Subject: Radio-controlled tracked mower for slopes

Hello,

We make grounds-care machines and sell them through dealers to councils, vineyards and small contractors. Their people still cut ditches and banks with hand-held machines, where they slip. We need a radio-controlled tracked mower that does this work while the operator stands clear. We expect to sell 500 a year.

It should cut a strip 53 cm wide through tall grass with hidden stones in it. It must work on slopes of 15 degrees, up, down and across, and turn on them, at 2.5 km/h or more. The cutting height is changed from the handset, at least from 40 to 100 mm, and the cut must stay level. Customers mow all day, so topping up in the field may take minutes. There can be no charging break, even after a long climb.

The machine must pass a 1.0 m gate and stand on 1.0 m of van floor. It must run under vine wires 620 mm above the ground. Please keep it below 160 kg. It needs a lashing point at each corner, good for 620 N straight up.

When the stop button on the machine is pressed, the tracks must hold and the cutter must stand still within 3 seconds. The machine lives in rain, dust and wet clippings.

It has to work with what we already supply: a six-channel 2.4 GHz handset, used at up to 150 m in the open, and a 24 V charger with a two-pin GX16 plug. Our dealers have hand tools and no lifting gear beyond a trolley jack. They must be able to change tracks, cutting edges, batteries and any belts without cutting or welding.

How it is made, and by whom, is up to you.

Kind regards

The designer's answer:

**What the slope asks of the tracks**

I budget 126 kg. The parts as drawn add up to about 148 kg, an estimate still to be weighed, so I size for 148 kg (1,452 N).

- Climbing 15°: 1,452 × sin 15° = 376 N, plus about 210 N of rolling drag (coefficient 0.15, assumed).
- Turning on that slope: scrub adds 0.6 × 1,452 × 0.614 / 4 / 0.78 = 171 N per track. The outer track then pulls 188 + 105 + 171 = 464 N.
- Tipping: even with the mass at the top of the hood, 550 mm up and centred, the machine tips sideways at atan(390/550) = 35° and lengthwise at atan(307/550) = 29°.

**Four choices that set the layout**

| Question | Chosen | Alternative | Why it loses |
|---|---|---|---|
| Energy | Petrol engine with generator | Batteries alone | Full cutting power is 12 N m × 346 rad/s = 4.15 kW; eight hours take 33 kWh, or 220 kg of cells at 150 Wh/kg, carried or swapped |
| Cutter | Disc with two swinging knives on the crankshaft | Rigid bar | A stone's blow goes straight into the crankshaft; a hinged knife folds back |
| Sprocket | High, above the deck | Level with the idlers | The gearbox stands beside the 556 mm deck; the machine grows to 1,054 mm and misses the gate |
| Lift | Parallelogram | Deck hinged on the rear shaft | 60 mm of lift at the cutter, 245 mm away, tilts it 14°: 126 mm across the cut |

**Tracks driven from above**

Each track is 120 mm wide with 32 pitches of 60 mm. A ten-tooth sprocket has a pitch radius of 95.5 mm, so the 464 N needs 44 N m. A 600 W, 24 V motor on a 40:1 worm gearbox gives 53 N m for good and 100 N m at peak. At 78 rpm the machine does 2.8 km/h.

The sprocket axis is 314 mm up. The gearbox's underside, at 254 mm, clears the raised deck by 26 mm. A pad and two ribs stiffen the wall around it.

The idlers and middle rollers run on pairs of sealed 6204 bearings. Their axles are clamped between the flanges of a 3 mm channel beam. At peak torque the track pulls 100 / 0.0955 = 1,047 N, so an idler can see twice that, 2.1 kN. An M10 screw pushes each idler's yoke. The idler moves 40 mm inward to change a track and 10 mm outward to take up wear.

**A cutter that meets stones and stops quickly**

The knife tips run at radius 265 mm and 3,300 rpm, or 92 m/s. Each knife pulls 0.176 kg × 0.207 m × 346² = 4.4 kN. A hardened bush takes this: its spigot bears on the disc with 4,400 / (14 × 2.5) = 126 MPa, where S355 yields at 355 MPa, and the bolt only clamps. The knives are cranked 14 mm down, so every bolt head stays at least 4 mm above the cut at rest.

A steel ring guards the sides and rear, 9 mm outside the tips. It is shallow over 110° at the front to let grass in. Nine outlets at the rear pass the clippings. Stones can fly out there and at the front, where 4 mm rubber curtains alone would stand in their way. So 27 strands of 5 mm steel chain, about 9 mm apart, hang behind each curtain from a flat bar, 540 mm long, that is welded under the deck. The bar is bought with the strands welded on by their cut ends, and these small welds are to be pull-tested. The strands end 19 mm below the cut and are too short to reach the knives. They still have to pass a thrown-object test, and they may hinder tall grass.

A spring-applied flywheel brake of 12 N m stops 0.08 kg m² in 0.08 × 346 / 12 = 2.3 s.

**Lifting the deck level**

Two 20 mm shafts carry four 130 mm arms, joined by tie rods. The deck with its engine and chains weighs about 48 kg, so it needs 48 × 9.81 × 0.130 = 61 N m. One 1,500 N actuator acts on a lever of at least 118 mm, giving 177 N m. Its 100 mm stroke covers cuts from 30 to 120 mm in about 17 s at 6 mm/s. The lead screw holds the height without power.

**Power, cables and the stop circuit**

A belt on pulleys of 85 and 60 mm turns the generator at 4,700 rpm. The regulator gives up to 50 A. A straight climb takes 586 N × 0.78 m/s / 0.58 = 788 W, or 33 A at 24 V, with an assumed drive efficiency of 0.58. The controller adds at most 7 A.

Two 12 V, 20 Ah batteries sit in the nose beside a 125 A main fuse. A closed aluminium box at the rear holds the boards, contactor and branch fuses, and heat sinks stand outside it. Every cable has its own gland. Looms run in clips under the top rails, and four cables arch freely to the deck, which moves 90 mm.

The stop button's closed contacts feed the contactor coil, motor gates, brake coils and engine relays. Pressing it closes all three brakes and earths the magneto without the processor. The aerial stands on top of the steel console.

There is no blade clutch, so the knives turn whenever the engine runs. For travel and loading, a handset switch therefore stops the engine: the controller drops the ignition relay and the flywheel brake's solenoid, while the tracks stay live. Straight up a 15° slope, tracks and controller then draw 33 + 7 = 40 A. Half of the batteries' 20 Ah, an assumed share, lasts 10 / 40 = 0.25 h, or 700 m at 0.78 m/s; to be tested.

**Making 500 a year**

At this volume, flat blanks and simple folds need no press tools. Casting is kept for the wheels and sprockets.

| Pieces | Material | Process and what it asks |
|---|---|---|
| Side walls, track beams | S355, 3 mm | Laser cut, beams folded; welded in a jig |
| Pads, lugs, yokes, cranks | S235, 3 to 10 mm | Laser cut, corner lugs folded; bearing holes reamed, threads tapped |
| Nose, rails, console, hood, side panels | DC01, 1.5 and 2 mm | Laser cut; nose, rails and hood rolled to concentric arcs, console folded, side panels left flat |
| Deck, engine seat | S235, 2 and 3 mm | Laser cut, folded |
| Cutter ring | DC01, 2 mm | Strip, rolled and welded |
| Control box | Aluminium 5052, 1.5 and 2 mm | Folded, ends and flange welded on |
| Sprockets | Cast iron | Sand cast with 2° draft; hub machined |
| Idlers, rollers | Aluminium A356 | Sand cast with 2° draft; tread and bore turned |
| Axles; pulley and adapter | 11SMnPb30; C45 | Turned |
| Disc | S355, 5 mm | Laser cut, seats reamed |
| Knives; bushes | 42CrMo4; 16MnCr5 | Cut and cranked; turned; both hardened and ground |
| Curtains | EPDM, 4 mm | Die cut, curled hot |

Engine, generator, gearmotors, actuator, tracks, chains, batteries, bearings, hinges and switches are bought.

**Assembly, and reaching what wears**

The frame is welded and coated first. Then come side panels, gearmotors, control box, console, lift shafts, batteries, nose and hood. The wheels slide into the beams, the idlers with their yokes. The deck is built up on the bench with engine and cutter, raised from below, and pinned through holes in the walls. Sprockets and tracks go on last.

With the hood open, four screws free the nose for the batteries. The lamps' lead would still tie it to the frame, so a plug on the battery tray parts the lead; the nose comes 150 mm forward first, which leaves room to reach in. Two half hatches under the deck reach the belt with the cutter on; to change the belt, the disc comes off by its four bolts. Each knife hangs on one bolt.

**Check against the brief**

| Target | Verdict |
|---|---|
| 53 cm cut in tall grass | Width met: 530 mm; tall grass to be tested, as cutter and generator share the engine's 12 N m; blows from hidden stones to be tested too |
| 15° slopes, with turns | Drive met: 44 of 53 N m; grip on wet grass to be tested |
| 2.5 km/h | Met: 2.8 km/h |
| Cut 40 to 100 mm, level | 30 to 120 mm at rest; at speed the knives' pull may lift the tips about 6 mm, which would leave the central bolt's head 2 mm and the knife bolts' heads 1.4 mm below the cut; a deeper crank or flatter heads must be worked out before release, then tested |
| All day, no charging break | Missed until the regulator limits the batteries' charging current; the current suffices by calculation for a steady climb, 40 of 50 A, which takes at least 40 × 24 / 346 = 2.8 N m from the cutter, with petrol topped up in the field; to be tested over a day |
| 1.0 m gate | Met: 900 mm |
| 1.0 m floor | Met: about 910 mm with deck lowest and tracks fully taken up |
| 620 mm height | Met: 550 mm, hood shut |
| Below 160 kg | 148 kg by estimate, to which a longer tail pipe adds; to be weighed; my own 126 kg budget is missed |
| 620 N per lashing point | Strap at 620 × 20 / (2 × 722 mm³) = 9 MPa: met, as S235 yields at 235 MPa; welds to be pull-tested |
| Tracks hold, cutter stops in 3 s | Cutter 2.3 s by calculation; both to be tested |
| Rain, dust, clippings | Sealed box and bearings; to be tested |
| Handset at 150 m | Receiver has six channels at 2.4 GHz; pairing and range to be tested |
| 24 V charger | Met for chargers up to 5 A, the rating of the two-pin GX16 socket; the buyer still has to tell me the current of theirs |
| Service with hand tools | Met for knives, belt and batteries, which are bolted or tensioned by spanner; the track change is to be tested |

I accept these trade-offs:

- The motors have no encoders, so the operator corrects drift across a slope by eye.
- Both tracks at full rated load, with the controller, draw 69 A. The batteries supply what the regulator cannot.

These three must change before release; the model still lacks all three changes:

- The regulator does not limit the charging current separately. Up to 50 A could overheat the 20 Ah batteries, so it must hold their charging current to the maker's limit; they then refill more slowly. How it tells that current from the tracks' has to be worked out.
- The exhaust blows into the cutter's wind under the deck; the engine has a spark arrester, but dry grass needs a trial. The tail pipe must end outside, clear of clippings and hands; its route and heat have to be worked out.
- At speed, the lift of the knives' tips may leave bolt heads up to 2 mm below the cut, where stones can strike them. A deeper crank or flatter heads must keep them above it; which of the two has to be worked out.

design.py (build123d, millimetres) builds the pieces and their assembly, and ends with product, the parts list, where each made piece names the folder of its shop programs. Its other words: bodies: what moves as one, the first standing still; joins: how the copies of a body hold; joints: a tree, each at 0 in the pose drawn; stops: copies that meet at the end of a range; loops: pins that close a linkage; couples: gears, screws, belts and cables; cables: drawn only; order: each copy with the way it comes from, and how far; show: about six seconds of the product at work; yearly: how many are made in a year; spec: the ratings, loads, sizes and flows of such a product; drives: what moves each axis; tools: tool points with their payload. Part 1 of 4:

FILE: design.py
"""Radio-controlled tracked slope mower, 53 cm cut. The nose points to -y; the machine's left is +x."""
import math

from build123d import *


# ---------------------------------------------------------------- sizes
SIDES = (-1, 1)  # right, left
ENDS = (-1, 1)  # front, rear
SKIN, SHEET, PLATE, HEAVY, BAR, THICK, BLOCK = 1.5, 2, 3, 4, 8, 10, 12  # sheet gauges
CLEAR = {3: 3.4, 4: 4.5, 5: 5.5, 6: 6.6, 8: 9, 10: 11, 12: 13}  # clearance holes

# Body
BODY_X = 300  # outer face of a side wall
INSIDE_X = BODY_X - PLATE
NOSE_Y, TAIL_Y, SILL_Z = -432, 398, 232
NOSE_CREASE_Z, NOSE_LIP = 366, 20
HEIGHT, ARCH_R, ARCH_Y = 550, 680, -20  # the top is one arc; angles on it count from the crown, + to the rear
ARCH_Z = HEIGHT - ARCH_R
HOOD_GAP = 0.5
RAIL_R = ARCH_R - SKIN - HOOD_GAP
BROW_ANGLE, SEAM_ANGLE, RAIL_ANGLE = -33.7, -22.1, 20.7
RAIL_W, RAIL_END_Z = 54, 456.5
WALL_FOOT = [(TAIL_Y, 200), (335, 120), (-283, 120), (-376, SILL_Z + SHEET)]
WINDOW_R, WINDOW_SILL, WINDOW_ANGLES = 650, 366, (-32.8, 19.3)
HUMP, HUMP_R, RIM_W = (150, 365), 68, 12
NOSE_SCREWS, PANEL_SCREWS = [(-363, 374), (-350, 353)], [(70, 357), (262, 372)]  # all four hold the side panel
VENT_D, VENT_PITCH, VENT_ROW, VENT_TILT = 15, 28, 16, -10
LUGS = [(-404, 346), (324, 400)]  # lashing lugs
LUG_L, LUG_H, LUG_OUT, LUG_HOLE = 52, 38, 20, 8
LAMP_X, LAMP_Z, LAMP_D, LAMP_BOSS, LAMP_SCREW_R, LAMP_FLANGE = 178, 307, 78, 50, 33, 4

# Stiffening of the frame
RIB_DEPTH = 15  # off the inside of a wall; the deck passes 4 further in
PAD_R, RIB_FOOT, RIB_TOP = 62, 122, 308  # round and below each gearbox
BRACE = [(330, 124), (392, 237)]  # from a beam's tail to the rear panel
CROSS_AT, CROSS_BAR, CROSS_LEG, CROSS_ANGLE = (-290, 234), 24, 156, 45  # leans over the deck, under the front lift shaft
GUSSET_Y = 174

# Hood
HOOD_X, HOOD_FRONT, HOOD_BACK = 266, -22.5, 22.5  # half width; angles of the front edge and of the flat tail
TONGUE_X, TONGUE_L, TONGUE_LAP = 195, 57, 10
VENT_FIRST, VENT_ROWS, VENT_X = -298, 36, 238  # along the arc from the crown
VENT_FRONT_ROWS = [56, 98, 140, 182, 196]  # half widths of the rows in the tongue and just behind it
BLANK_X = 192  # tip of the triangle that is left whole
HINGE_L, HINGE_LEAF, HINGE_T, HINGE_K, HINGE_HOLE, HINGE_PITCH, HINGE_SPLIT = 60, 30, 7, 16, 18, 36, 7.2  # 60 x 60 torque hinge
HINGE_X, HINGE_SEAT_L, HINGE_SEAT_W = 194, 66, 24  # and the tapped seats under its leaves
HOOD_OPEN, HOOD_RIB_X, HOOD_RIB_H = 75, HINGE_X + HINGE_SEAT_L / 2, 18
STAY_X, STAY_W, STAY_SLOT, STAY_PIN_D, STAY_PIN_L = 236.5, 16, 6.4, 6, 10
STAY_ANGLE, STAY_DROP, BRACKET_ANGLE, BRACKET_DROP, BRACKET_STUDS = 13, 10, 4.3, 30, 1.3  # its pins under hood and rail
CATCH_X, CATCH_ANGLE, CATCH_D = 257, -20, 12  # magnets and studs lie under the hood's edge

# P-clips that hold the looms under the rails and on the engine seat
P_CLIP_D = 16  # diameter of the cable, pipe or hose that it holds
P_CLIP_W = 12  # width of the steel band
P_CLIP_T = 0.8  # thickness of the band
P_CLIP_LINER = 1.5  # thickness of the rubber under the band
P_CLIP_BEND = 1.5  # inner radius of the upper leg's bend
P_CLIP_HOLE = 5.3  # screw hole
P_CLIP_HX = 16  # from the bundle's axis to the screw
P_CLIP_END = 22  # from the bundle's axis to the legs' end
P_CLIP_RUN = 7  # straight rubber on the lower leg
P_CLIP_ARC = 294  # how far the rubber goes round the loop
P_CLIP_WIDE = 14.4  # width over the rubber
CLIP_ANGLES, CLIP_RISE, CLIP_FOOT = (-13, -2, 12), P_CLIP_D / 2 + P_CLIP_LINER + P_CLIP_T, 2 * P_CLIP_T + 0.2
LEAD_CLIP_D, LEAD_CLIP_HX, LEAD_CLIP_END, LEAD_CLIP_RUN, LEAD_CLIP_ARC = 10, 13, 19, 5.3, 285  # a smaller one holds the plus lead off the bulkhead's edge

# Console and rear bay
CONSOLE_Y, CONSOLE_Z, CONSOLE_R, CONSOLE_BACK, CONSOLE_LIP = 283, 488, 8, 42, 12
FITTING_Y, ROCKER_X, SIGNAL_X, STOP_X, AERIAL_X = 345, -246, -186, -98, -22
PANEL_HOLE, AERIAL_HOLE, ROCKER_CUT, STOP_FLOOR = 22.3, 12.3, (28.5, 22), 2  # 22 mm operators to IEC 60947-5-1
CONSOLE_SCREWS, CONSOLE_FRONT_SCREWS = ([(x, 458) for x in row] for row in ((-250, 0, 250), (-100, 100)))
BULKHEAD_Z, BULKHEAD_TOP, BULKHEAD_LIP = 431, 468, 24
RAIL_END = (CONSOLE_Y - PLATE, RAIL_END_Z)  # each rail's tail meets the bulkhead, and is MIG welded to it across its width
BULKHEAD_STUD = (197, 295)  # in its lip, for the plus lead's clip
BOX_X, BOX_Z, BOX_H, BOX_Y, BOX_FLANGE = 165, 339, 166, 324, 22  # control box
BOX_FLOOR = BOX_Y + SKIN
GASKET_T, GASKET_SET = 2.3, 1.6  # foam: free, and squeezed until the lid meets its spacers
LID_SCREWS = [(x, BOX_Z + k * (BOX_H / 2 + 13)) for k in (-1, 1) for x in (-130, 0, 130)] + [(s * (BOX_X + 13), BOX_Z) for s in SIDES]
BOX_SCREWS = [(s * (BOX_X + BOX_FLANGE + 8), BOX_Z) for s in SIDES]  # hold the box while its lid is off
GLAND_Z, TOP_GLAND_Y = 336, 372  # one gland for each cable
GLAND_D, BIG_GLAND_D, GLAND_L = 16, 20, 8
SEAL_T, SEAL_SET = 1.5, 1.2  # rubber washer under a gland: free, and squeezed
GLANDS = {"lamps": -102, "engine": -34, "earth": 0, "starter": 34, "regulator": 68, "lift": 102, "minus": -68, "right motor": -138, "left motor": 138}
TOP_GLANDS = {"console": -144, "aerial": 30, "charge": 148, "plus": 116}
CORE_D, LEAD_D, POWER_D, MOTOR_LEAD_D = 5, 6.5, 9.5, 13  # a core of 6 mm2; one of 10 mm2, or a loom; one of 25 mm2; a cable with cores of 6 mm2
CONTROLLER, CONTROLLER_SIZE = (-88, 385), (140, 66)
DRIVERS, DRIVER_SIZE, DRIVER_BRIDGE = [(s * 108, 291) for s in SIDES], (100, 60), (0, 3)  # the last is the middle of its row of switches
BOARD_T, BOARD_EDGE, STANDOFF_L, STANDOFF_D, STANDOFF_TAP, CLINCH_D = 1.6, 4.5, 10, 4.2, 4, {4: 5.4, 5: 6.4}
CONTROLLER_PLUGS = {"console": (-56, 0), "supply": (44, -25), "receiver": (63, -10), "coil": (63, 8), "lamps": (-53, 26), "right driver": (-35, 26),
                    "engine": (-9, 26), "lift": (18, 26), "left driver": (42, 26)}  # on the board
DRIVER_PLUGS = {"plus": (-34, 22), "minus": (34, 22), "motor 1": (-19, 23), "motor 2": (19, 23), "signal": (-2, -25), "brake": (31, -25)}  # on the board
POLE_PITCH = 4
HEAT_BAR, HEAT_PAD_T, SINK_SCREW = (60, 25, 8), 0.6, 22  # under each bridge; the pad is squeezed to 0.5
SINK_L, SINK_BASE, FIN_H, FIN_T, FIN_PITCH, FINS = 56, 4, 24, 2, 11, 8  # outside the box's floor
CONTACTOR, RECEIVER, FUSE_BLOCK, POST = (0, 288, 66), (18, 394, 56), (108, 386, 96), (10, 364, 40)  # x, z, stud pitch
CONTACTOR_SIZE, RECEIVER_SIZE, FUSE_BLOCK_SIZE, POST_SIZE = (48, 44, 44), (42, 30, 16), (84, 56, 40), (22, 22, 30)
WAYS = {"right driver": -32, "left driver": -16, "starter": 0, "regulator": 16, "controller": 32}  # the fuse block's outputs
BUSES, FUSE_ROW = {"switched": -24, "live": 8}, 18  # its inputs: the first feeds three ways, the second two
STUD_D, STUD_L, STUD_PITCH = 8, 12, 26
CHARGE_FUSE, CHARGE_FUSE_D, SOCKET, SOCKET_D = (243, 424), 12, (272, 424), 16

# Running gear
TRACK_X, TRACK_W, TRACK_PITCH, TRACK_LINKS = 390, 120, 60, 32
BELT_T, TREAD_H, GUIDE_H, SPINE_H = 14, 14, 14, 4
SIPE_W, SIPE_DEPTH, SIPE_PITCH, SIPES, FLASH = 2, 1, 5, 5, 0.8  # grooves in each lug; seams of the mould
RUN_Z = BELT_T + TREAD_H  # the wheels run at this height
IDLER_Y, IDLER_R, ROLLER_R, WHEEL_W = 307, 78, 66, 40
AXLE_Z, ROLLER_Z = RUN_Z + IDLER_R, RUN_Z + ROLLER_R
DRIVE_Y, DRIVE_Z, TEETH, TOOTH_H, TOOTH_W = 135, 314, 10, 14, 18
PITCH_R = round(TEETH * TRACK_PITCH / math.tau, 1)
SPROCKET_R = PITCH_R - BELT_T / 2
HUB_IN, HUB_OUT, SHAFT_D, KEY_W, KEY_H, KEY_SEAT, KEY_WAY = 30, 10, 25, 8, 7, 4, 3.3  # DIN 6885 key
BEARING_ID, BEARING_OD, BEARING_W, SPACER_L, SPACER_D, SPACER_BORE = 20, 47, 14, 14, 25, 20.5  # 6204
STACK = BEARING_W + SPACER_L / 2  # from a wheel's middle to the outer face of a bearing
HUB_W, HUB_R, HUB_LIP, CIRCLIP_D, CIRCLIP_SLOT = 51, 29, 41, 49.5, 1.85  # DIN 472 groove
DRAFT = 2
BEAM_OUT = TRACK_X + STACK + SPACER_L + PLATE
BEAM_TOP, BEAM_BOTTOM, BEAM_WEB, BEAM_END = 141, 74, 290, 338
BEAM_SLOT, BEAM_NOTCH, BEAM_HOLES = 60, 48, (165, 106)
TAKE_UP = 10  # the slots go on past the axles, mostly under their washers, to take up 35 mm of track
AXLE_IN = TRACK_X - BODY_X - PLATE
AXLE_OUT = STACK + SPACER_L - 0.5  # short of the flange, so that the bolt clamps the bearings
AXLE_SEAT, AXLE_CORE, AXLE_TAP, AXLE_DRILL = BEARING_ID - 0.01, 10.2, 24, 30  # g6, as the outer rings turn
TENSION, TENSION_Z, TENSION_BOLT, TENSION_PITCH = 40, 154, 70, 1.5
YOKE_W, YOKE_BACK = 62, 88
TENSION_Y = IDLER_Y - YOKE_BACK - TENSION  # outer face of the lug
GEAR_RATIO, WORM_RISE, GEAR_W, GEAR_BOSS, GEAR_BOLTS = 40, 50, 85, 3.5, 60  # size 50 worm gearbox
GEAR_HALF, GEAR_TOP, WORM_D = 60, 84, 18
GEAR_X = INSIDE_X - HEAVY - GEAR_BOSS - GEAR_W / 2
MOTOR_D, MOTOR_FROM, MOTOR_TO, BRAKE_L = 80, 76, 220, 32

# Lift
LIFT_Y, LIFT_Z, LIFT_D, LIFT_ARM, TIE_ARM, TIE_ANGLE = (-288, 245), 276, 20, 130, 110, 95
LEVER_ARM, LEVER_ANGLE, BOSS_R, EYE_R, PIN_D, BUSH_D, LIFT_BUSH_D = 128, 102, 18, 14, 10, 12, 23
EAR_X, EAR_H, CRANK_X, LEVER_T = 172, 38, 185.5, 5
FRONT_BOLTS, REAR_BOLTS, PLATE_W = (37, 95), (37, 67), 36  # bearing plates
ACTUATOR_X, ACTUATOR_Y, ACTUATOR_Z, ACTUATOR_SHUT, EYE_W, FORK_GAP, FORK_PIN = 262, -11, 322, 205, 18, 19.6, 30
BRACKET_W, BRACKET_H, ACCESS_D, BOLT_BORE, EYE_BORE = 70, 44, 20, 10.2, 10.5

# Deck and cutter
CUT, CUT_LOW, CUT_HIGH, CUT_D = 100, 30, 120, 530
DECK_Z, DECK_X, DECK_Y, DECK_H, DECK_CORNER, DECK_LIP = CUT + 108, 278, (-430, 388), 120, 70, 30
CURTAIN_X, CURTAIN_T, CURTAIN_H, CURTAIN_R, CURTAIN_CURL = 275, 4, 54, 71, 58
CURTAIN_DROP, CURTAIN_PITCH, SCREW_DROP, SLIT_W, STRIP_W = 4, 127, 18, 4, 26
CHAIN_D, CHAIN_W, CHAIN_PITCH, CHAIN_LINKS, CHAIN_IN, CHAINS, CHAIN_STEP = 5, 17, 18.5, 6, 44, 27, 20  # strands behind each curtain, too short to reach the knives
CHAIN_BAR = (540, 20)  # carries a row of strands
RING_D, RING_H, RING_DEEP, RING_MOUTH = 2 * (DECK_X - SHEET), 50, DECK_H - SHEET, 110  # shallow over this angle at the front, as deep as the skirts elsewhere
OUTLET, OUTLETS, OUTLET_PITCH, OUTLET_DROP = (36, 56), 9, 12, 46  # for the clippings, above the knives
SEAT_X, SEAT_FOOT, SEAT_H, SEAT_Y = 125, 160, 40, (-125, 225)
SEAT_BOLTS = [(s * 144, y) for s in SIDES for y in (-105, 50, 205)]
HATCH, HATCH_Y, HATCH_LAP = (150, 270), 80, 17  # the belt is reached from below
HATCH_SCREWS = [(s * (HATCH[0] + HATCH_LAP) / 2, HATCH_Y + k * 110) for s in SIDES for k in (-1, 0, 1)]
ENGINE_Z, ENGINE_PCD, ENGINE_PILOT, CRANK_SHOULDER, CRANK_L = DECK_Z + SEAT_H, 203, 50, 5, 83
PULLEY_D, SMALL_PULLEY_D, GENERATOR_Y, GENERATOR_BOLTS, GENERATOR_EAR = 85, 60, 166.6, 62, 10
BELT_FIT, BELT_TAKE_UP = 17, 15  # the generator's way toward the engine and away from it
NECK, NECK_L = 8, 5  # square neck of a DIN 603 M8
V_TOP, V_PITCH, V_H, V_ANGLE, V_DEPTH, SHEAVE_W = 9.7, 2, 8, 34, 11, 16
PULLEY_L, PULLEY_HUB = 25, 42
PULLEY_Z = ENGINE_Z - CRANK_SHOULDER - PULLEY_L
KNIFE_T, KNIFE_PLAY, KNIFE_R, KNIFE_W, KNIFE_ROOT, KNIFE_BEVEL, KNIFE_LAND = 4, 0.4, 150, 54, 40, 30, 0.5
KNIFE_DROP, KNIFE_KNEE, KNIFE_SLOPE, KNIFE_BEND, KNIFE_EDGE = 14, 28, 30, 10, 62  # cranked, so that every bolt's head runs above the cut
BUSH_BARREL, BUSH_FLANGE, BUSH_HEAD, BUSH_ROOT, BUSH_SPIGOT, BUSH_SPIGOT_L, BUSH_SINK = 20, 32, 3, 0.5, 14, 3.5, 15
DISC_Z, DISC_D, DISC_T, DISC_PCD = CUT + KNIFE_DROP + KNIFE_T + KNIFE_PLAY, 350, 5, 62
DISC_WINDOW, DISC_WINDOW_R, DISC_WINDOW_ANGLES = 80, 110, (60, 120, 240, 300)  # the disc stays whole between its hub and each knife
ADAPTER_D, ADAPTER_FLANGE, ADAPTER_PLATE, ADAPTER_BORE, ADAPTER_ROOM = 44, 78, 10, 58, 33
ADAPTER_L = PULLEY_Z - DISC_Z
END_WASHER_D = 40
EXHAUST, PIPE_D, PIPE_WALL, PIPE_OUT, PIPE_HOLE = (131, -145), 22, 1.5, 18, 32  # the tail pipe blows into the cutter's wind under the deck
SILENCER_Z, PIPE_SCREWS = 34, [(s * 19, 0) for s in SIDES]
REGULATOR, STARTER_RELAY, IGNITION_RELAY = (-236, -30, 186), (-179, -14, 56), (-179, -94, 46)  # on the deck: x, y, stud pitch
REGULATOR_SIZE, STARTER_RELAY_SIZE, IGNITION_RELAY_SIZE = (170, 70, 55), (40, 30, 36), (30, 30, 28)
DECK_STUDS = [(x, y + k * pitch / 2) for x, y, pitch in (REGULATOR, STARTER_RELAY, IGNITION_RELAY) for k in (-1, 1)]
SEAT_STUD = (-84, 184)  # holds the clip for the cables that come from the frame

# Battery bay
BATTERY, TRAY_Z, TRAY_LIP, STRAP_W, STRAP_T, STRAP_FOOT = (181, 77, 167), 240, 18, 25, PLATE, 23
TRAY_Y = LIFT_Y[0] - sum(FRONT_BOLTS) / 2
BATTERY_X = BATTERY[0] / 2 + 0.1
CUSHION_L, CUSHION_T, CUSHION_SET = 130, 12, 8  # foam inside the strap: free, and squeezed
STRAP_X = BATTERY_X + BATTERY[0] / 2 + CUSHION_SET
STRAP_SCREW = STRAP_X + 16
BATTERY_FUSE_X, BATTERY_FUSE_PITCH, BATTERY_FUSE_SIZE = 230, 56, (44, 24, 18)
BATTERY_FUSE_SCREWS = [(s * BATTERY_FUSE_X, k * BATTERY_FUSE_PITCH / 2) for s in (1, -1) for k in (-1, 1)]  # the last two hold the lamps' plug

UP = (Align.CENTER, Align.CENTER, Align.MIN)
DOWN = (Align.CENTER, Align.CENTER, Align.MAX)


# ---------------------------------------------------------------- geometry
def polar(r, degrees, about=(0, 0)):
    return about[0] + r * math.cos(math.radians(degrees)), about[1] + r * math.sin(math.radians(degrees))


def arch(degrees, r):
    """y and z on the arc of the top."""
    return polar(r, 90 - degrees, (ARCH_Y, ARCH_Z))


def arch_corner(a, b, r):
    """Where the tangents at two angles of the top meet."""
    return arch((a + b) / 2, r / math.cos(math.radians(a - b) / 2))


def arch_plane(degrees, r, x=0):
    """Tangent to the top: x across, y to the rear, z outward."""
    return Plane((x, *arch(degrees, r)), (1, 0, 0), (0, *polar(1, 90 - degrees)))


def run(corners):
    """Lines and arcs through corners (u, v) or (u, v, radius); the first and last stay sharp."""
    points = [Vector(*c[:2]) for c in corners]
    edges, at = [], points[0]
    for before, point, after, corner in zip(points, points[1:], points[2:], corners[1:]):
        r = corner[2] if len(corner) > 2 else 0
        a, b = (before - point).normalized(), (after - point).normalized()
        half = math.acos(a.dot(b)) / 2
        start, end = point + a * (r / math.tan(half)), point + b * (r / math.tan(half))
        if (start - at).length > 1e-6:
            edges.append(Edge.make_line(at, start))
        if r:
            edges.append(Edge.make_three_point_arc(start, point + (a + b).normalized() * (r / math.sin(half) - r), end))
        at = end
    return edges + ([Edge.make_line(at, points[-1])] if (points[-1] - at).length > 1e-6 else [])


def upright(face):
    return face if face.normal_at().Z > 0 else -face


def outline(*corners):
    """A closed outline through corners (u, v) or (u, v, radius)."""
    middle = tuple((a + b) / 2 for a, b in zip(corners[0][:2], corners[-1][:2]))
    edges = run([middle, *corners, middle])
    return upright(Face(Wire([Edge.make_line(edges[-1] @ 0, edges[0] @ 1), *edges[1:-1]])))


def faces_of(corners, t):
    """Both faces of a sheet that lies to the left of the corners; their third number is the inside radius."""
    points = [Vector(*c[:2]) for c in corners]
    ways = [(b - a).normalized() for a, b in zip(points, points[1:])]
    near, far = [], []
    for point, corner, a, b in zip(points, corners, ways[:1] + ways, ways + ways[-1:]):
        other = point + Vector(-a.Y - b.Y, a.X + b.X) * (t / (1 + a.dot(b)))
        r = corner[2] if len(corner) > 2 else 0
        radii = (0, 0) if not r else (r + t, r) if a.cross(b).Z > 0 else (r, r + t)
        near.append((point.X, point.Y, radii[0]))
        far.append((other.X, other.Y, radii[1]))
    return near, far


def bent(t, *corners):
    """Section of a bent sheet."""
    near, far = faces_of(corners, t)
    return upright(Face(Wire([*run(near), *run(far), *(Edge.make_line(near[k][:2], far[k][:2]) for k in (0, -1))])))


def wrap(circles):
    """Straight runs of a belt round circles (u, v, r), taken anticlockwise: where each leaves one circle, where it meets the next, and its outward angle."""
    runs = []
    for a, b in zip(circles, circles[1:] + circles[:1]):
        out = math.degrees(math.atan2(b[1] - a[1], b[0] - a[0]) - math.acos((a[2] - b[2]) / math.dist(a[:2], b[:2])))
        runs.append((polar(a[2], out, a), polar(b[2], out, b), out))
    return runs


def loop(circles, grow=0):
    """The line of such a belt, grown outward."""
    circles = [(u, v, r + grow) for u, v, r in circles]
    runs, edges = wrap(circles), []
    for (start, end, out), (again, _, onward), circle in zip(runs, runs[1:] + runs[:1], circles[1:] + circles[:1]):
        edges += [Edge.make_line(start, end), Edge.make_three_point_arc(end, polar(circle[2], out + (onward - out) % 360 / 2, circle), again)]
    return Wire(edges)


def on(point, way, x=None):
    """A place whose z points along the way."""
    return Location(Plane(origin=point, x_dir=x, z_dir=way))


def across(y):
    """A plane at y with x and z as its axes; it extrudes toward -y."""
    return Plane.XZ.offset(-y)


def arm_angle(cut):
    """Angle of the lift arms above the level, at a cutting height."""
    return math.degrees(math.asin((DECK_Z + EAR_H + cut - CUT - LIFT_Z) / LIFT_ARM))


def lever_tip(cut):
    return polar(LEVER_ARM, arm_angle(cut) + LEVER_ANGLE, (LIFT_Y[0], LIFT_Z))


def stroke(cut):
    """Pin to pin on the actuator, at a cutting height."""
    return math.dist(lever_tip(cut), (ACTUATOR_Y, ACTUATOR_Z))


EAR_PINS = [polar(LIFT_ARM, arm_angle(CUT), (y, LIFT_Z)) for y in LIFT_Y]
TIE_PINS = [polar(TIE_ARM, arm_angle(CUT) + TIE_ANGLE, (y, LIFT_Z)) for y in LIFT_Y]
WALL_BOLTS = [(y + end * d, LIFT_Z) for y, end, bolts in zip(LIFT_Y, ENDS, (FRONT_BOLTS, REAR_BOLTS)) for d in bolts]
GEAR_HOLES = [(a * GEAR_BOLTS / 2, b * GEAR_BOLTS / 2) for a in (-1, 1) for b in (-1, 1)]
ENGINE_BOLTS = [polar(ENGINE_PCD / 2, a) for a in (30, 150, 270)]
DISC_BOLTS = [polar(DISC_PCD / 2, a) for a in (45, 135, 225, 315)]
CURTAIN_SCREWS = [k * CURTAIN_PITCH for k in range(-2, 3)]
LAMP_SCREWS = [polar(LAMP_SCREW_R, a) for a in (90, 210, 330)]
HINGE_Y = CONSOLE_Y - PLATE - THICK - HINGE_K / 2
TAIL = arch_plane(HOOD_BACK, ARCH_R - SKIN - BAR - HINGE_K / 2)
HOOD_TAIL = (HINGE_Y - TAIL.origin.Y) / TAIL.y_dir.Y  # from the end of the roll to the hinge pin
HINGE_Z = (TAIL.origin + TAIL.y_dir * HOOD_TAIL).Z
HOOD_END = HOOD_TAIL - HINGE_LEAF + HINGE_SEAT_W
UNDER_RAIL = RAIL_R - SHEET
STUD_ANGLES = [*CLIP_ANGLES, BRACKET_ANGLE - BRACKET_STUDS, BRACKET_ANGLE + BRACKET_STUDS]
STAY_PIN, BRACKET_PIN = arch(STAY_ANGLE, ARCH_R - SKIN - STAY_DROP), arch(BRACKET_ANGLE, UNDER_RAIL - BRACKET_DROP)
NOSE = [(*arch(SEAM_ANGLE, RAIL_R),), (*arch_corner(SEAM_ANGLE, BROW_ANGLE + 1, RAIL_R), RAIL_R - SHEET),
        (*arch_corner(BROW_ANGLE + 1, BROW_ANGLE + 1, RAIL_R),), (NOSE_Y, NOSE_CREASE_Z, SHEET), (NOSE_Y, SILL_Z, SHEET), (NOSE_Y + NOSE_LIP, SILL_Z)]
NOSE[2] = (*polar(12, 180 - BROW_ANGLE - 1, NOSE[2]), SHEET)  # the brow lies a short flat beyond the roll
RAIL = [RAIL_END, (*polar(8, -RAIL_ANGLE + 0.7, arch(RAIL_ANGLE - 0.7, RAIL_R)), SHEET),
        (*arch_corner(RAIL_ANGLE - 0.7, SEAM_ANGLE, RAIL_R), RAIL_R - SHEET), arch(SEAM_ANGLE, RAIL_R)]


def stay(opened):
    """From the hood's pin to the bracket's, with the hood opened by an angle."""
    pivot = Vector(0, HINGE_Y, HINGE_Z)
    return Vector(0, *BRACKET_PIN) - pivot - (Vector(0, *STAY_PIN) - pivot).rotate(Axis.X, -opened)


def board_holes(size):
    return [(a * (size[0] / 2 - BOARD_EDGE), b * (size[1] / 2 - BOARD_EDGE)) for a in (-1, 1) for b in (-1, 1)]


BOARD_POSTS = [(x + u, z + v) for (x, z), size in [(CONTROLLER, CONTROLLER_SIZE)] + [(d, DRIVER_SIZE) for d in DRIVERS] for u, v in board_holes(size)]
UNIT_STUDS = [(x + k * pitch / 2, z) for x, z, pitch in (CONTACTOR, RECEIVER, POST, FUSE_BLOCK) for k in (-1, 1)]
BRIDGES = [(x + DRIVER_BRIDGE[0], z - DRIVER_BRIDGE[1]) for x, z in DRIVERS]
SINK_SCREWS = [(x + s * SINK_SCREW, z) for x, z in BRIDGES for s in SIDES]
GLAND_SIZES = {name: BIG_GLAND_D if "motor" in name else GLAND_D for name in GLANDS}


# ---------------------------------------------------------------- frame
def window(grow=0):
    """The opening in a side wall, without its hump."""
    front, back = WINDOW_ANGLES[0] - grow / 12, WINDOW_ANGLES[1] + grow / 30
    r = WINDOW_R + grow
    return outline((-255, WINDOW_SILL - grow), (HUMP[0], WINDOW_SILL - grow), (HUMP[0], 384 - 2 * grow), (287 + grow, 384 - 2 * grow, 15), (287 + grow, 414 - grow / 4, 8),
                   arch(back, r), (*arch_corner(back, front, r), r), arch(front, r), (-349 - 1.6 * grow, 356 - grow, 40 - 2 * grow), (-255, 356 - grow))


def make_side_wall():
    nose, rail = faces_of(NOSE, SHEET)[1], faces_of(RAIL, SHEET)[1]
    top = (*arch_corner(RAIL_ANGLE - 0.7, BROW_ANGLE + 1, RAIL_R - SHEET), RAIL_R - SHEET)
    tower = CONSOLE_Y + SHEET
    with BuildPart() as wall:
        with BuildSketch(Plane.YZ):
            add(outline(*WALL_FOOT[::-1], (TAIL_Y, CONSOLE_Z - SHEET, CONSOLE_R), (tower, CONSOLE_Z - SHEET, SHEET), (tower, rail[0][1] - 5),
                        rail[0][:2], rail[1], top, *nose[2:5]))
            with BuildSketch(mode=Mode.SUBTRACT):
                add(window())
                with Locations(HUMP):
                    Circle(HUMP_R, mode=Mode.SUBTRACT)
            with Locations((DRIVE_Y, DRIVE_Z)):
                Circle(20, mode=Mode.SUBTRACT)  # output shaft
                with Locations(*GEAR_HOLES):
                    Circle(CLEAR[8] / 2, mode=Mode.SUBTRACT)
            with Locations(*WALL_BOLTS):
                Circle(CLEAR[8] / 2, mode=Mode.SUBTRACT)
            with Locations(*NOSE_SCREWS, *PANEL_SCREWS):
                Circle(CLEAR[5] / 2, mode=Mode.SUBTRACT)
            with Locations((ACTUATOR_Y, ACTUATOR_Z)):
                Circle(EYE_BORE / 2, mode=Mode.SUBTRACT)
            with Locations(*EAR_PINS):
                Circle(ACCESS_D / 2, mode=Mode.SUBTRACT)  # the deck's pivot screws go in here
        extrude(amount=PLATE)
    return wall.part


def make_track_beam():
    """A channel, open below, about the track's middle; +x is outboard."""
    inner, outer = BODY_X - TRACK_X, BEAM_OUT - TRACK_X
    cheek = BEAM_TOP - 3 * PLATE - BEAM_BOTTOM
    with BuildPart() as beam:
        with BuildSketch(Plane.XZ):
            add(bent(PLATE, (outer, BEAM_BOTTOM), (outer, BEAM_TOP, PLATE), (inner, BEAM_TOP, PLATE), (inner, BEAM_BOTTOM)))
        extrude(amount=BEAM_END, both=True)
        with BuildSketch(Plane.YZ):
            with Locations((0, BEAM_BOTTOM + cheek / 2)):
                SlotOverall(2 * BEAM_END, cheek)
            with Locations((0, BEAM_TOP)):
                Rectangle(2 * BEAM_WEB, cheek)
            with Locations(*[(end * (IDLER_Y + (TAKE_UP - BEAM_SLOT) / 2), AXLE_Z) for end in ENDS]):
                SlotOverall(BEAM_SLOT + TAKE_UP + 12.2, CLEAR[12], mode=Mode.SUBTRACT)
            with Locations((0, ROLLER_Z)):
                Circle(CLEAR[12] / 2, mode=Mode.SUBTRACT)
            with Locations(*[(end * BEAM_HOLES[0], BEAM_HOLES[1]) for end in ENDS]):
                Circle(2.5, mode=Mode.SUBTRACT)  # jig holes
        extrude(amount=2 * inner, both=True, mode=Mode.INTERSECT)
        with BuildSketch(Plane.XY.offset(BEAM_TOP)):
            RectangleRounded(BEAM_NOTCH, 2 * ROLLER_R - 18, PLATE)
            with Locations(*[(0, end * (TENSION_Y + IDLER_R)) for end in ENDS]):
                RectangleRounded(BEAM_NOTCH, 2 * IDLER_R, PLATE)
        extrude(amount=-PLATE, mode=Mode.SUBTRACT)
    return beam.part


def make_beam_gusset():
    """Across the inside of the channel, so that both flanges carry the wheels."""
    inner, outer, top = BODY_X + PLATE - TRACK_X, BEAM_OUT - PLATE - TRACK_X, BEAM_TOP - PLATE
    with BuildPart() as gusset:
        with BuildSketch(Plane.XZ):
            add(outline((inner, BEAM_BOTTOM + 4), (outer, BEAM_BOTTOM + 4), (outer, top, 2 * PLATE), (inner, top, 2 * PLATE)))
        extrude(amount=PLATE / 2, both=True)
    return gusset.part


def make_gearbox_pad():
    with BuildPart() as pad:
        with BuildSketch():
            add(outline((-PAD_R, -PAD_R), (PAD_R, -PAD_R), (PAD_R, PAD_R, PAD_R - 2), (-PAD_R, PAD_R, PAD_R - 2)))
            Circle(20, mode=Mode.SUBTRACT)
            with Locations(*GEAR_HOLES):
                Circle(CLEAR[8] / 2, mode=Mode.SUBTRACT)
        extrude(amount=HEAVY)
    return pad.part


def rib(length):
    """Flat bar on edge, along z; it stands on x = 0."""
    with BuildPart() as bar:
        Box(RIB_DEPTH, BAR, length, align=(Align.MIN, Align.CENTER, Align.MIN))
    return bar.part


def make_gearbox_rib():
    return rib(RIB_TOP - RIB_FOOT)


BRACE_L = round(math.dist(*BRACE))


def make_rear_brace():
    return rib(BRACE_L)


def make_cross_frame():
    """Holds the walls apart and upright; the lower edge of its bar lies on y = 0."""
    leg = INSIDE_X - RIB_DEPTH
    with BuildPart() as frame:
        with BuildSketch():
            add(outline((-INSIDE_X, CROSS_BAR), (-INSIDE_X, -CROSS_LEG), (-leg, -CROSS_LEG), (-leg, 0, BAR), (leg, 0, BAR), (leg, -CROSS_LEG), (INSIDE_X, -CROSS_LEG), (INSIDE_X, CROSS_BAR)))
        extrude(amount=BAR / 2, both=True)
    return frame.part


def make_tension_lug():
    rise = TENSION_Z - BEAM_TOP
    with BuildPart() as lug:
        with BuildSketch(Plane.XZ):
            add(outline((-20, 0), (20, 0), (12, 2 * rise, 6), (-12, 2 * rise, 6)))
            with Locations((0, rise)):
                Circle(10 / 2, mode=Mode.SUBTRACT)  # tapped M10
        extrude(amount=THICK)
    return lug.part


def tongue(lap=0):
    """The round front of the hood, in the plane that touches the top at the middle of the tongue."""
    r = (TONGUE_X ** 2 + TONGUE_L ** 2) / (2 * TONGUE_L)
    return Pos(0, r - TONGUE_L / 2) * Face(Wire.make_circle(r - lap))


TONGUE = arch_plane(HOOD_FRONT - math.degrees(TONGUE_L / 2 / ARCH_R), ARCH_R)


def make_nose():
    with BuildPart() as nose:
        with BuildSketch(Plane.YZ):
            add(bent(SHEET, *NOSE))
        extrude(amount=BODY_X, both=True)
        with BuildSketch(TONGUE):
            add(tongue(TONGUE_LAP))
        extrude(amount=-15, mode=Mode.SUBTRACT)
        with BuildSketch(across(NOSE_Y + SHEET)):
            with Locations(*[(s * LAMP_X, LAMP_Z) for s in SIDES]):
                Circle(LAMP_BOSS / 2 + 0.5)
                with Locations(*LAMP_SCREWS):
                    Circle(CLEAR[4] / 2)
        extrude(amount=SHEET, mode=Mode.SUBTRACT)
    return nose.part


def make_nose_tab():
    """Welded inside the nose; the side panel's front screws go into it."""
    brow, crease = (corner[:2] for corner in faces_of(NOSE, SHEET)[1][2:4])
    with BuildPart() as tab:
        with BuildSketch(Plane.YZ):
            add(outline((*crease, 2 * SHEET), (crease[0], 330), (-338, 342, 6), (-338, 368, 6), (*brow, 2 * SHEET)))
            with Locations(*NOSE_SCREWS):
                Circle(CLINCH_D[5] / 2, mode=Mode.SUBTRACT)
        extrude(amount=SHEET)
    return tab.part


def make_left_rail():
    with BuildPart() as rail:
        with BuildSketch(Plane.YZ.offset(BODY_X - RAIL_W)):
            add(bent(SHEET, *RAIL))
        extrude(amount=RAIL_W)
        with Locations(arch_plane(CATCH_ANGLE, RAIL_R, CATCH_X)):
            Cylinder(CATCH_D / 2 + 0.15, 4 * SHEET, mode=Mode.SUBTRACT)
        with Locations(*[arch_plane(angle, RAIL_R, CATCH_X) for angle in STUD_ANGLES]):
            Cylinder(5 / 2, 4 * SHEET, mode=Mode.SUBTRACT)  # flush M5 studs
    return rail.part


def make_right_rail():
    return mirror(make_left_rail(), Plane.YZ)


def make_rear_panel():
    top, leg, foot = CONSOLE_Z - SHEET - CONSOLE_R - 2, INSIDE_X - RIB_DEPTH, WALL_FOOT[0][1]
    with BuildPart() as panel:
        with BuildSketch(across(TAIL_Y)):
            add(outline((-INSIDE_X, top), (-INSIDE_X, foot), (-leg, foot), (-leg, SILL_Z, BAR), (leg, SILL_Z, BAR), (leg, foot), (INSIDE_X, foot), (INSIDE_X, top)))
            with Locations((0, BOX_Z)):
                RectangleRounded(2 * BOX_X + 6, BOX_H + 6, PLATE, mode=Mode.SUBTRACT)
            with Locations(*LID_SCREWS, *BOX_SCREWS, *CONSOLE_SCREWS):
                Circle(CLINCH_D[5] / 2, mode=Mode.SUBTRACT)
            for place, d in ((CHARGE_FUSE, CHARGE_FUSE_D), (SOCKET, SOCKET_D)):
                with Locations(place):
                    Circle(d / 2 + 0.15, mode=Mode.SUBTRACT)
        extrude(amount=PLATE)
    return panel.part


def make_bulkhead():
    face = CONSOLE_Y - PLATE
    with BuildPart() as bulkhead:
        with BuildSketch(Plane.YZ):
            add(bent(PLATE, (face, BULKHEAD_TOP), (face, BULKHEAD_Z, PLATE), (face + BULKHEAD_LIP, BULKHEAD_Z)))
        extrude(amount=INSIDE_X, both=True)
        with BuildSketch(across(CONSOLE_Y)):
            with Locations(*CONSOLE_FRONT_SCREWS):
                Circle(CLEAR[5] / 2)
        extrude(amount=PLATE, mode=Mode.SUBTRACT)
        with Locations((*BULKHEAD_STUD, BULKHEAD_Z)):
            Cylinder(5 / 2, PLATE, align=UP, mode=Mode.SUBTRACT)  # flush M5 stud
    return bulkhead.part


def make_corner_lug():
    """A strap that stands on z = 0."""
    with BuildPart() as lug:
        with BuildSketch(Plane.XZ):
            add(bent(PLATE, (LUG_L / 2, 0), (LUG_L / 2, LUG_OUT, PLATE), (-LUG_L / 2, LUG_OUT, PLATE), (-LUG_L / 2, 0)))
        extrude(amount=LUG_H / 2, both=True)
        with Locations((0, 0, LUG_OUT)):
            Hole(LUG_HOLE / 2)
    return lug.part


def make_actuator_bracket():
    """A fork about the actuator's rear eye; the long leg is welded to the wall."""
    half, back = BRACKET_W / 2, 30
    with BuildPart() as bracket:
        with BuildSketch():
            add(bent(HEAVY, (half, -50), (half, back, HEAVY), (-half, back, HEAVY), (-half, -18)))
        extrude(amount=BRACKET_H / 2, both=True)
        with Locations(Plane.YZ):
            Cylinder(EYE_BORE / 2, BRACKET_W, mode=Mode.SUBTRACT)
    return bracket.part


# ---------------------------------------------------------------- covers
def hood_vents():
    """Each hole as x and the length along the arc from the crown."""
    vents, steps = [], VENT_X // (VENT_PITCH // 2)
    for row in range(VENT_ROWS):
        s = VENT_FIRST + row * VENT_ROW
        half = VENT_FRONT_ROWS[row] if row < len(VENT_FRONT_ROWS) else VENT_X
        places = [k * VENT_PITCH / 2 for k in range(-steps, steps + 1) if (k + row) % 2 == 0]
        vents += [(x, s) for x in places if abs(x) <= half and x < BLANK_X + abs(s) * VENT_PITCH / 2 / VENT_ROW]
    return vents


def make_hood():
    tip = HOOD_FRONT - math.degrees(TONGUE_L / ARCH_R) - 0.1
    tail = arch_plane(HOOD_BACK, ARCH_R)
    end = tail.origin + tail.y_dir * HOOD_END
    with BuildPart() as hood:
        with BuildSketch(Plane.YZ):
            add(bent(SKIN, (end.Y, end.Z), (*arch_corner(HOOD_BACK, tip, ARCH_R), ARCH_R - SKIN), arch(tip, ARCH_R)))
        extrude(amount=HOOD_X, both=True)
        with BuildSketch(TONGUE):
            with Locations((0, TONGUE_L / 2)):
                Rectangle(2 * BODY_X, 2 * TONGUE_L, align=(Align.CENTER, Align.MAX))
            add(tongue(), mode=Mode.SUBTRACT)
        extrude(amount=10, both=True, mode=Mode.SUBTRACT)
        with Locations(*[arch_plane(math.degrees(s / (ARCH_R - SKIN / 2)), ARCH_R, x) for x, s in hood_vents()]):
            Cylinder(VENT_D / 2, 4 * SKIN, mode=Mode.SUBTRACT)
    return hood.part


def make_hood_rib():
    """On edge under the hood, from the hinge to the nose; the stay hangs on it."""
    front = SEAM_ANGLE + 1.5
    top, bottom = ([arch(front, r), (*arch_corner(front, HOOD_BACK, r), r), polar(HOOD_END, -HOOD_BACK, arch(HOOD_BACK, r))] for r in (ARCH_R - SKIN, ARCH_R - SKIN - HOOD_RIB_H))
    with BuildPart() as part:
        with BuildSketch(Plane.YZ):
            add(outline(*top, *bottom[::-1]))
            with Locations(STAY_PIN):
                Circle(5.2 / 2, mode=Mode.SUBTRACT)
        extrude(amount=PLATE)
    return part.part


def hinge_seat(t):
    with BuildPart() as seat:
        with BuildSketch():
            Rectangle(HINGE_SEAT_W, HINGE_SEAT_L)
            with GridLocations(0, HINGE_PITCH, 1, 2):
                Circle(6 / 2, mode=Mode.SUBTRACT)  # tapped M6
        extrude(amount=-t)
    return seat.part


def make_hinge_pad():
    return hinge_seat(BAR)


def make_hinge_block():
    return hinge_seat(THICK)


def make_hood_stay():
    """About its pin on the hood; the far end of its slot stops the hood."""
    near, far = stay(0).length - 3, stay(HOOD_OPEN).length - (STAY_SLOT - STAY_PIN_D) / 2
    with BuildPart() as link:
        with BuildSketch():
            with Locations((far / 2 + 2, 0)):
                SlotCenterToCenter(far + 4, STAY_W)
            Circle(STAY_SLOT / 2, mode=Mode.SUBTRACT)
            with Locations(((near + far) / 2, 0)):
                SlotCenterToCenter(far - near, STAY_SLOT, mode=Mode.SUBTRACT)
        extrude(amount=PLATE / 2, both=True)
    return link.part


BRACKET_SAG, STAY_BRACKET_X = 0.4, BODY_X - RAIL_W  # a flat leg under the rolled rail
BRACKET_HOLES = [(CATCH_X - STAY_BRACKET_X, k * UNDER_RAIL * math.sin(math.radians(BRACKET_STUDS))) for k in (-1, 1)]


def make_stay_bracket():
    """An angle that hangs from z = 0, with its back on x = 0."""
    half, drop, leg = 23, BRACKET_DROP - BRACKET_SAG, 19
    with BuildPart() as bracket:
        with BuildSketch(Plane.XZ):
            add(bent(PLATE, (leg, 0), (0, 0, PLATE), (0, -drop - 9)))
        extrude(amount=half, both=True)
        with BuildSketch(Plane.YZ):
            add(outline((-half, 0), (-half, -3 * PLATE), (-9, -drop - 9, 6), (9, -drop - 9, 6), (half, -3 * PLATE), (half, 0)))
            with Locations((0, -drop)):
                Circle(5.2 / 2, mode=Mode.SUBTRACT)
        extrude(amount=leg, mode=Mode.INTERSECT)
        with Locations(*BRACKET_HOLES):
            Hole(CLEAR[5] / 2)
    return bracket.part


def side_vents():
    """The hood's pattern, tilted, wherever a hole lies well inside the window."""
    opening, vents = window(), []
    rim, margin = opening.outer_wire(), VENT_D / 2 + 9
    for row in range(-2, 14):
        for k in range(-6, 44):
            place = polar(row * VENT_ROW, VENT_TILT + 90, polar(k * VENT_PITCH / 2, VENT_TILT, (-322, 382)))
            if (k + row) % 2 == 0 and opening.is_inside(place) and rim.distance_to(place) > margin and math.dist(place, HUMP) > HUMP_R + margin:
                vents.append(place)
    return vents


def make_side_panel():
    with BuildPart() as panel:
        with BuildSketch(Plane.YZ):
            add(window(14))
            with Locations(*NOSE_SCREWS, *PANEL_SCREWS):
                Circle(9)  # tabs behind the wall
            with Locations((DRIVE_Y, DRIVE_Z)):
                RectangleRounded(2 * PAD_R + 2, 2 * PAD_R + 2, PAD_R - 1, mode=Mode.SUBTRACT)  # clears the gearbox's pad
            with Locations(*NOSE_SCREWS, *PANEL_SCREWS):
                Circle(CLEAR[5] / 2, mode=Mode.SUBTRACT)
            with Locations(*side_vents()):
                Circle(VENT_D / 2, mode=Mode.SUBTRACT)
        extrude(amount=SKIN)
    return panel.part


def make_panel_rim():
    """The red arch over the hump."""
    r = HUMP_R + 0.5
    with BuildPart() as rim:
        with BuildSketch(Plane.YZ):
            add(bent(SKIN, polar(r, 172), (*polar(r / math.cos(math.radians(56)), 116), r), polar(r, 60)))
        extrude(amount=RIM_W)
    return rim.part


def make_console():
    back, low, deep_x = TAIL_Y + SHEET, CONSOLE_Z - CONSOLE_BACK, 210
    with BuildPart() as console:
        with BuildSketch(Plane.YZ):
            add(bent(SHEET, (back, low), (back, CONSOLE_Z, CONSOLE_R), (CONSOLE_Y, CONSOLE_Z, SHEET), (CONSOLE_Y, low)))
        extrude(amount=BODY_X, both=True)
        with BuildSketch(across(CONSOLE_Y + SHEET)):
            add(outline((deep_x, low), (BODY_X, low), (BODY_X, CONSOLE_Z - CONSOLE_LIP), (deep_x, CONSOLE_Z - CONSOLE_LIP, 6)))
            mirror(about=Plane.YZ)
            with Locations(*CONSOLE_FRONT_SCREWS):
                Circle(CLINCH_D[5] / 2)
        extrude(amount=SHEET, mode=Mode.SUBTRACT)
        with BuildSketch(across(back)):
            with Locations(*CONSOLE_SCREWS):
                Circle(CLEAR[5] / 2)
        extrude(amount=SHEET, mode=Mode.SUBTRACT)
        with BuildSketch(Plane.XY.offset(CONSOLE_Z)):
            with Locations((SIGNAL_X, FITTING_Y), (STOP_X, FITTING_Y)):
                Circle(PANEL_HOLE / 2)
            with Locations((AERIAL_X, FITTING_Y)):
                Circle(AERIAL_HOLE / 2)
            with Locations((ROCKER_X, FITTING_Y)):
                Rectangle(*ROCKER_CUT, rotation=90)
        extrude(amount=-SHEET, mode=Mode.SUBTRACT)
    return console.part


def in_box(places):
    """From x and z to the box's own floor."""
    return [(x, BOX_Z - z) for x, z in places]


BOX_DEEP = TAIL_Y - BOX_Y


def make_control_box():
    """An aluminium channel, which spreads the drivers' heat, with its floor on z = 0; ends and flange are welded on all round, so that no corner stays open."""
    half = BOX_H / 2
    with BuildPart() as box:
        with BuildSketch(Plane.YZ):
            add(bent(SKIN, (-half, BOX_DEEP), (-half, 0, SKIN), (half, 0, SKIN), (half, BOX_DEEP)))
        extrude(amount=BOX_X, both=True)
        with BuildSketch():
            for places, d in (*[([(x, GLAND_Z)], GLAND_SIZES[name] + 0.2) for name, x in GLANDS.items()], (BOARD_POSTS, STANDOFF_D), (UNIT_STUDS, 4), (SINK_SCREWS, CLEAR[4])):
                with Locations(*in_box(places)):
                    Circle(d / 2)
        extrude(amount=SKIN, mode=Mode.SUBTRACT)
        with BuildSketch(across(SKIN - half)):
            with Locations(*[(x, TOP_GLAND_Y - BOX_Y) for x in TOP_GLANDS.values()]):
                Circle(GLAND_D / 2 + 0.1)
        extrude(amount=SKIN, mode=Mode.SUBTRACT)
    return box.part


def make_box_end():
    half = BOX_H / 2 - SKIN
    with BuildPart() as end:
        with BuildSketch(Plane.YZ):
            add(outline((-half, BOX_DEEP), (-half, SKIN, SKIN), (half, SKIN, SKIN), (half, BOX_DEEP)))
        extrude(amount=SKIN)
    return end.part


def lid_sketch(hole):
    with BuildSketch() as lid:
        RectangleRounded(2 * (BOX_X + BOX_FLANGE), BOX_H + 2 * BOX_FLANGE, BOX_FLANGE)
        with Locations(*in_box(LID_SCREWS)):
            Circle(hole / 2, mode=Mode.SUBTRACT)
    return lid.sketch


def make_box_flange():
    with BuildPart() as flange:
        with BuildSketch():
            SlotCenterToCenter(2 * BOX_SCREWS[1][0], 18)
            Rectangle(2 * (BOX_X + BOX_FLANGE) - 2, BOX_H, mode=Mode.SUBTRACT)
            add(lid_sketch(CLEAR[5]))
            Rectangle(2 * (BOX_X - SKIN), BOX_H - 2 * SKIN, mode=Mode.SUBTRACT)
            with Locations(*in_box(BOX_SCREWS)):
                Circle(CLEAR[5] / 2, mode=Mode.SUBTRACT)
        extrude(amount=SHEET)
    return flange.part


def make_box_lid():
    with BuildPart() as lid:
        extrude(lid_sketch(CLEAR[5]), amount=SHEET)
    return lid.part


def make_lid_gasket():
    """Self-adhesive; its holes hold the lid's spacers."""
    with BuildPart() as gasket:
        extrude(lid_sketch(WASHER[6][1]), amount=GASKET_T)
        with BuildSketch():
            RectangleRounded(2 * BOX_X, BOX_H, 6)
        extrude(amount=GASKET_T, mode=Mode.SUBTRACT)
    return gasket.part


def board(size, *screws):
    with BuildPart() as card:
        with BuildSketch():
            Rectangle(*size)
            with Locations(*board_holes(size), *screws):
                Circle(3.2 / 2, mode=Mode.SUBTRACT)
        extrude(amount=BOARD_T)
    return card.part


def make_controller_board():
    return board(CONTROLLER_SIZE)


def make_driver_board():
    return board(DRIVER_SIZE, DRIVER_BRIDGE)


def make_heat_bar():
    """Fills the gap between a driver's bridge and the floor of the box."""
    with BuildPart() as bar:
        Box(*HEAT_BAR, align=UP)
        with Locations((0, 0, HEAT_BAR[2])):
            Hole(3 / 2)  # tapped M3
            with GridLocations(2 * SINK_SCREW, 0, 2, 1):
                Hole(4 / 2)  # tapped M4
    return bar.part


def sink_section():
    """Corners of the extrusion; its back lies on v = 0."""
    fins = [(k - (FINS - 1) / 2) * FIN_PITCH for k in range(FINS)]
    comb = [(u + side * FIN_T / 2, SINK_BASE + rise) for u in fins for side, rise in ((-1, 0), (-1, FIN_H), (1, FIN_H), (1, 0))]
    return [(comb[-1][0], 0), *comb[-2:0:-1], (comb[0][0], 0)]


def make_heat_sink():
    with BuildPart() as sink:
        with BuildSketch():
            add(outline(*sink_section()))
        extrude(amount=SINK_L / 2, both=True)
        with Locations(*[on((s * SINK_SCREW, SINK_BASE, 0), (0, 1, 0)) for s in SIDES]):
            Hole(CLEAR[4] / 2)
    return sink.part

def make_battery_tray():
    """Welded between the walls; its floor's top lies on z = 0."""
    half, top = BATTERY[1] / 2 + 2 * SHEET, LIFT_Z + PLATE_W / 2 - TRAY_Z
    with BuildPart() as tray:
        with BuildSketch(Plane.YZ):
            add(bent(SHEET, (-half, TRAY_LIP - SHEET), (-half, -SHEET, SHEET), (half, -SHEET, SHEET), (half, TRAY_LIP - SHEET)))
        extrude(amount=INSIDE_X - 3 * SHEET, both=True)
        with BuildSketch(Plane.XZ):
            add(bent(SHEET, (-INSIDE_X, top), (-INSIDE_X, -SHEET, SHEET), (INSIDE_X, -SHEET, SHEET), (INSIDE_X, top)))
        extrude(amount=half - 2 * SHEET - 1, both=True)
        with BuildSketch(Plane.YZ):
            with Locations(*[(y - TRAY_Y, z - TRAY_Z) for y, z in WALL_BOLTS[:2]]):
                Circle(CLEAR[8] / 2)
        extrude(amount=INSIDE_X, both=True, mode=Mode.SUBTRACT)
        with Locations(*[(s * STRAP_SCREW, 0) for s in SIDES]):
            Hole(CLINCH_D[5] / 2)
        with Locations(*BATTERY_FUSE_SCREWS):
            Hole(CLINCH_D[4] / 2)
    return tray.part


def make_battery_strap():
    foot, top = STRAP_X + STRAP_T + STRAP_FOOT, BATTERY[2] + CUSHION_SET
    with BuildPart() as strap:
        with BuildSketch(Plane.XZ):
            add(bent(STRAP_T, (-foot, 0), (-STRAP_X, 0, STRAP_T), (-STRAP_X, top, STRAP_T), (STRAP_X, top, STRAP_T), (STRAP_X, 0, STRAP_T), (foot, 0)))
        extrude(amount=STRAP_W / 2, both=True)
        with Locations(*[(s * STRAP_SCREW, 0, STRAP_T) for s in SIDES]):
            Hole(CLEAR[5] / 2)
    return strap.part


def make_battery_cushion():
    """Self-adhesive; four of them take up the batteries' tolerance of 2 mm in height and length."""
    with BuildPart() as cushion:
        with BuildSketch():
            RectangleRounded(CUSHION_L, STRAP_W, 3)
        extrude(amount=CUSHION_T)
    return cushion.part


# ---------------------------------------------------------------- running gear
def spoke_windows(r, width, span, count):
    """Openings in a cast web, drafted from the parting."""
    with BuildPart() as windows:
        with BuildSketch() as slots:
            for k in range(count):
                SlotArc(CenterArc((0, 0), r, (k + 0.5) * 360 / count - span / 2, span), width)
        extrude(slots.sketch, amount=6, taper=-DRAFT)
        mirror(about=Plane.XY)
    return windows.part


def cast_wheel_section(r, rim, web, hub_r, hub_low, hub_high, stock=0, bore=0):
    """Half section of a wheel as it is cast, with stock on its tread and faces."""
    lean, half = math.tan(math.radians(DRAFT)), WHEEL_W / 2 + stock
    low, high, inner = hub_low + stock, hub_high + stock, r - rim
    crown = [(r + stock, -half), (r + stock + half * lean, 0), (r + stock, half)] if stock else [(r, -half), (r, half)]
    middle = [(bore + high * lean, high), (bore, 0), (bore + low * lean, -low)] if bore else [(0, high), (0, -low)]
    return outline(*middle, (hub_r + (hub_low - low) * lean, -low), (hub_r + (hub_low - web / 2) * lean, -web / 2, 3),
                   (inner - (WHEEL_W - web) / 2 * lean, -web / 2, 3), (inner + stock * lean, -half), *crown, (inner + stock * lean, half),
                   (inner - (WHEEL_W - web) / 2 * lean, web / 2, 3), (hub_r + (hub_high - web / 2) * lean, web / 2, 3), (hub_r + (hub_high - high) * lean, high))


WHEEL_RIM, WHEEL_WEB, WHEEL_CHAMFER = 5, 6, 1
WHEEL_WINDOWS = {IDLER_R: (51, 30, 38, 4), ROLLER_R: (45, 18, 48, 4)}  # middle radius, width, span, count
WHEEL_SEAT = BEARING_OD - 0.015  # M7
WHEEL_BORE = [(HUB_LIP / 2, -HUB_W / 2), (HUB_LIP / 2, -STACK), (WHEEL_SEAT / 2, -STACK), (WHEEL_SEAT / 2, HUB_W / 2 - 0.5), (WHEEL_SEAT / 2 + 0.5, HUB_W / 2)]


def wheel(r):
    with BuildPart() as part:
        with BuildSketch(Plane.XZ):
            add(cast_wheel_section(r, WHEEL_RIM, WHEEL_WEB, HUB_R, HUB_W / 2, HUB_W / 2))
            add(outline((0, -HUB_W / 2), *WHEEL_BORE, (0, HUB_W / 2)), mode=Mode.SUBTRACT)  # seat of two 6204 bearings
            with Locations((0, STACK)):
                Rectangle(CIRCLIP_D / 2, CIRCLIP_SLOT, align=(Align.MIN, Align.MIN), mode=Mode.SUBTRACT)
        revolve(axis=Axis.Z)
        chamfer(part.edges().filter_by(GeomType.CIRCLE).group_by(SortBy.RADIUS)[-1], WHEEL_CHAMFER)
        add(spoke_windows(*WHEEL_WINDOWS[r]), mode=Mode.SUBTRACT)
    return part.part


def make_idler():
    return wheel(IDLER_R)


def make_roller():
    return wheel(ROLLER_R)


SPROCKET_RIM, SPROCKET_WEB, SPROCKET_HUB, SPROCKET_WINDOWS = 7, 8, 24, (54, 38, 58, 3)


def sprocket_casting(stock=0):
    """The sprocket before its hub is faced and bored."""
    lean, half = math.tan(math.radians(DRAFT)), WHEEL_W / 2
    inner, web, tip = SPROCKET_R - SPROCKET_RIM, SPROCKET_WEB / 2, SPROCKET_R + TOOTH_H
    with BuildPart() as casting:
        with BuildSketch():
            with PolarLocations(0, TEETH):
                add(outline((inner + 3, -14), (tip, -6, 3), (tip, 6, 3), (inner + 3, 14)))
        extrude(amount=TOOTH_W / 2, taper=DRAFT)
        mirror(about=Plane.XY)
        with BuildSketch(Plane.XZ):
            add(outline((0, HUB_OUT + stock), (0, -HUB_IN - stock), (SPROCKET_HUB - stock * lean, -HUB_IN - stock), (SPROCKET_HUB + (HUB_IN - web) * lean, -web, 3),
                        (inner - (half - web) * lean, -web, 3), (inner, -half, 2), (SPROCKET_R - half * lean, -half, 2), (SPROCKET_R, 0), (SPROCKET_R - half * lean, half, 2),
                        (inner, half, 2), (inner - (half - web) * lean, web, 3), (SPROCKET_HUB + (HUB_OUT - web) * lean, web, 3), (SPROCKET_HUB - stock * lean, HUB_OUT + stock)))
        revolve(axis=Axis.Z)
        on_rim = casting.edges().filter_by(lambda edge: -0.5 < math.hypot((edge @ 0.5).X, (edge @ 0.5).Y) - SPROCKET_R < 0.01)
        fillet(on_rim.filter_by(lambda edge: 1 < abs((edge @ 0.5).Z) < TOOTH_W / 2 + 0.1).filter_by(GeomType.LINE, reverse=True), 2)  # roots of the teeth
        add(spoke_windows(*SPROCKET_WINDOWS), mode=Mode.SUBTRACT)
    return casting.part


def keyed_bore(low, high):
    """A 25 H7 bore with its DIN 6885 keyway toward +x and a lead-in at each end."""
    r = SHAFT_D / 2
    with BuildPart() as bore:
        with BuildSketch(Plane.XZ):
            add(outline((0, low), (r + 0.5, low), (r, low + 0.5), (r, high - 0.5), (r + 0.5, high), (0, high)))
        revolve(axis=Axis.Z)
        with Locations((0, 0, low)):
            Box(r + KEY_WAY, KEY_W, high - low, align=(Align.MIN, Align.CENTER, Align.MIN))
    return bore.part


def make_sprocket():
    with BuildPart() as sprocket:
        add(sprocket_casting())
        add(keyed_bore(-HUB_IN, HUB_OUT), mode=Mode.SUBTRACT)
    return sprocket.part


def make_axle():
    seat, body, drill = AXLE_SEAT / 2, SPACER_D / 2, AXLE_CORE / 2
    cone = drill / math.tan(math.radians(59))
    with BuildPart() as axle:
        with BuildSketch(Plane.XZ):
            add(outline((0, -AXLE_IN), (body - 0.5, -AXLE_IN), (body, -AXLE_IN + 0.5), (body, -STACK), (seat, -STACK), (seat, AXLE_OUT - 1), (seat - 0.5, AXLE_OUT), (0, AXLE_OUT)))
            for end, way in ((-AXLE_IN, 1), (AXLE_OUT, -1)):  # tapped M12
                steps = [(0, 0), (6, 0), (6, AXLE_TAP), (drill, AXLE_TAP), (drill, AXLE_DRILL), (0, AXLE_DRILL + cone)]
                add(outline(*[(r, end + way * depth) for r, depth in steps]), mode=Mode.SUBTRACT)
        revolve(axis=Axis.Z)
    return axle.part


def sleeve(outer, bore, length):
    with BuildPart() as part:
        Cylinder(outer / 2, length, align=UP)
        Cylinder(bore / 2, length, align=UP, mode=Mode.SUBTRACT)
    return part.part


def make_wheel_spacer():
    return sleeve(SPACER_D, SPACER_BORE, SPACER_L)


YOKE_LOW, YOKE_TOP = 20, BEAM_TOP - PLATE - AXLE_Z - 0.3  # from the axle


def make_yoke_arm():
    """About the idler's axle, toward -y; it slides under the beam's web."""
    with BuildPart() as arm_plate:
        with BuildSketch(Plane.YZ):
            add(outline((BAR - YOKE_BACK, -YOKE_LOW), (YOKE_LOW, -YOKE_LOW, YOKE_LOW - 1), (YOKE_LOW, YOKE_TOP, 24), (BAR - YOKE_BACK, YOKE_TOP)))
            Circle(SPACER_D / 2 + 0.25, mode=Mode.SUBTRACT)
        extrude(amount=HEAVY)
    return arm_plate.part
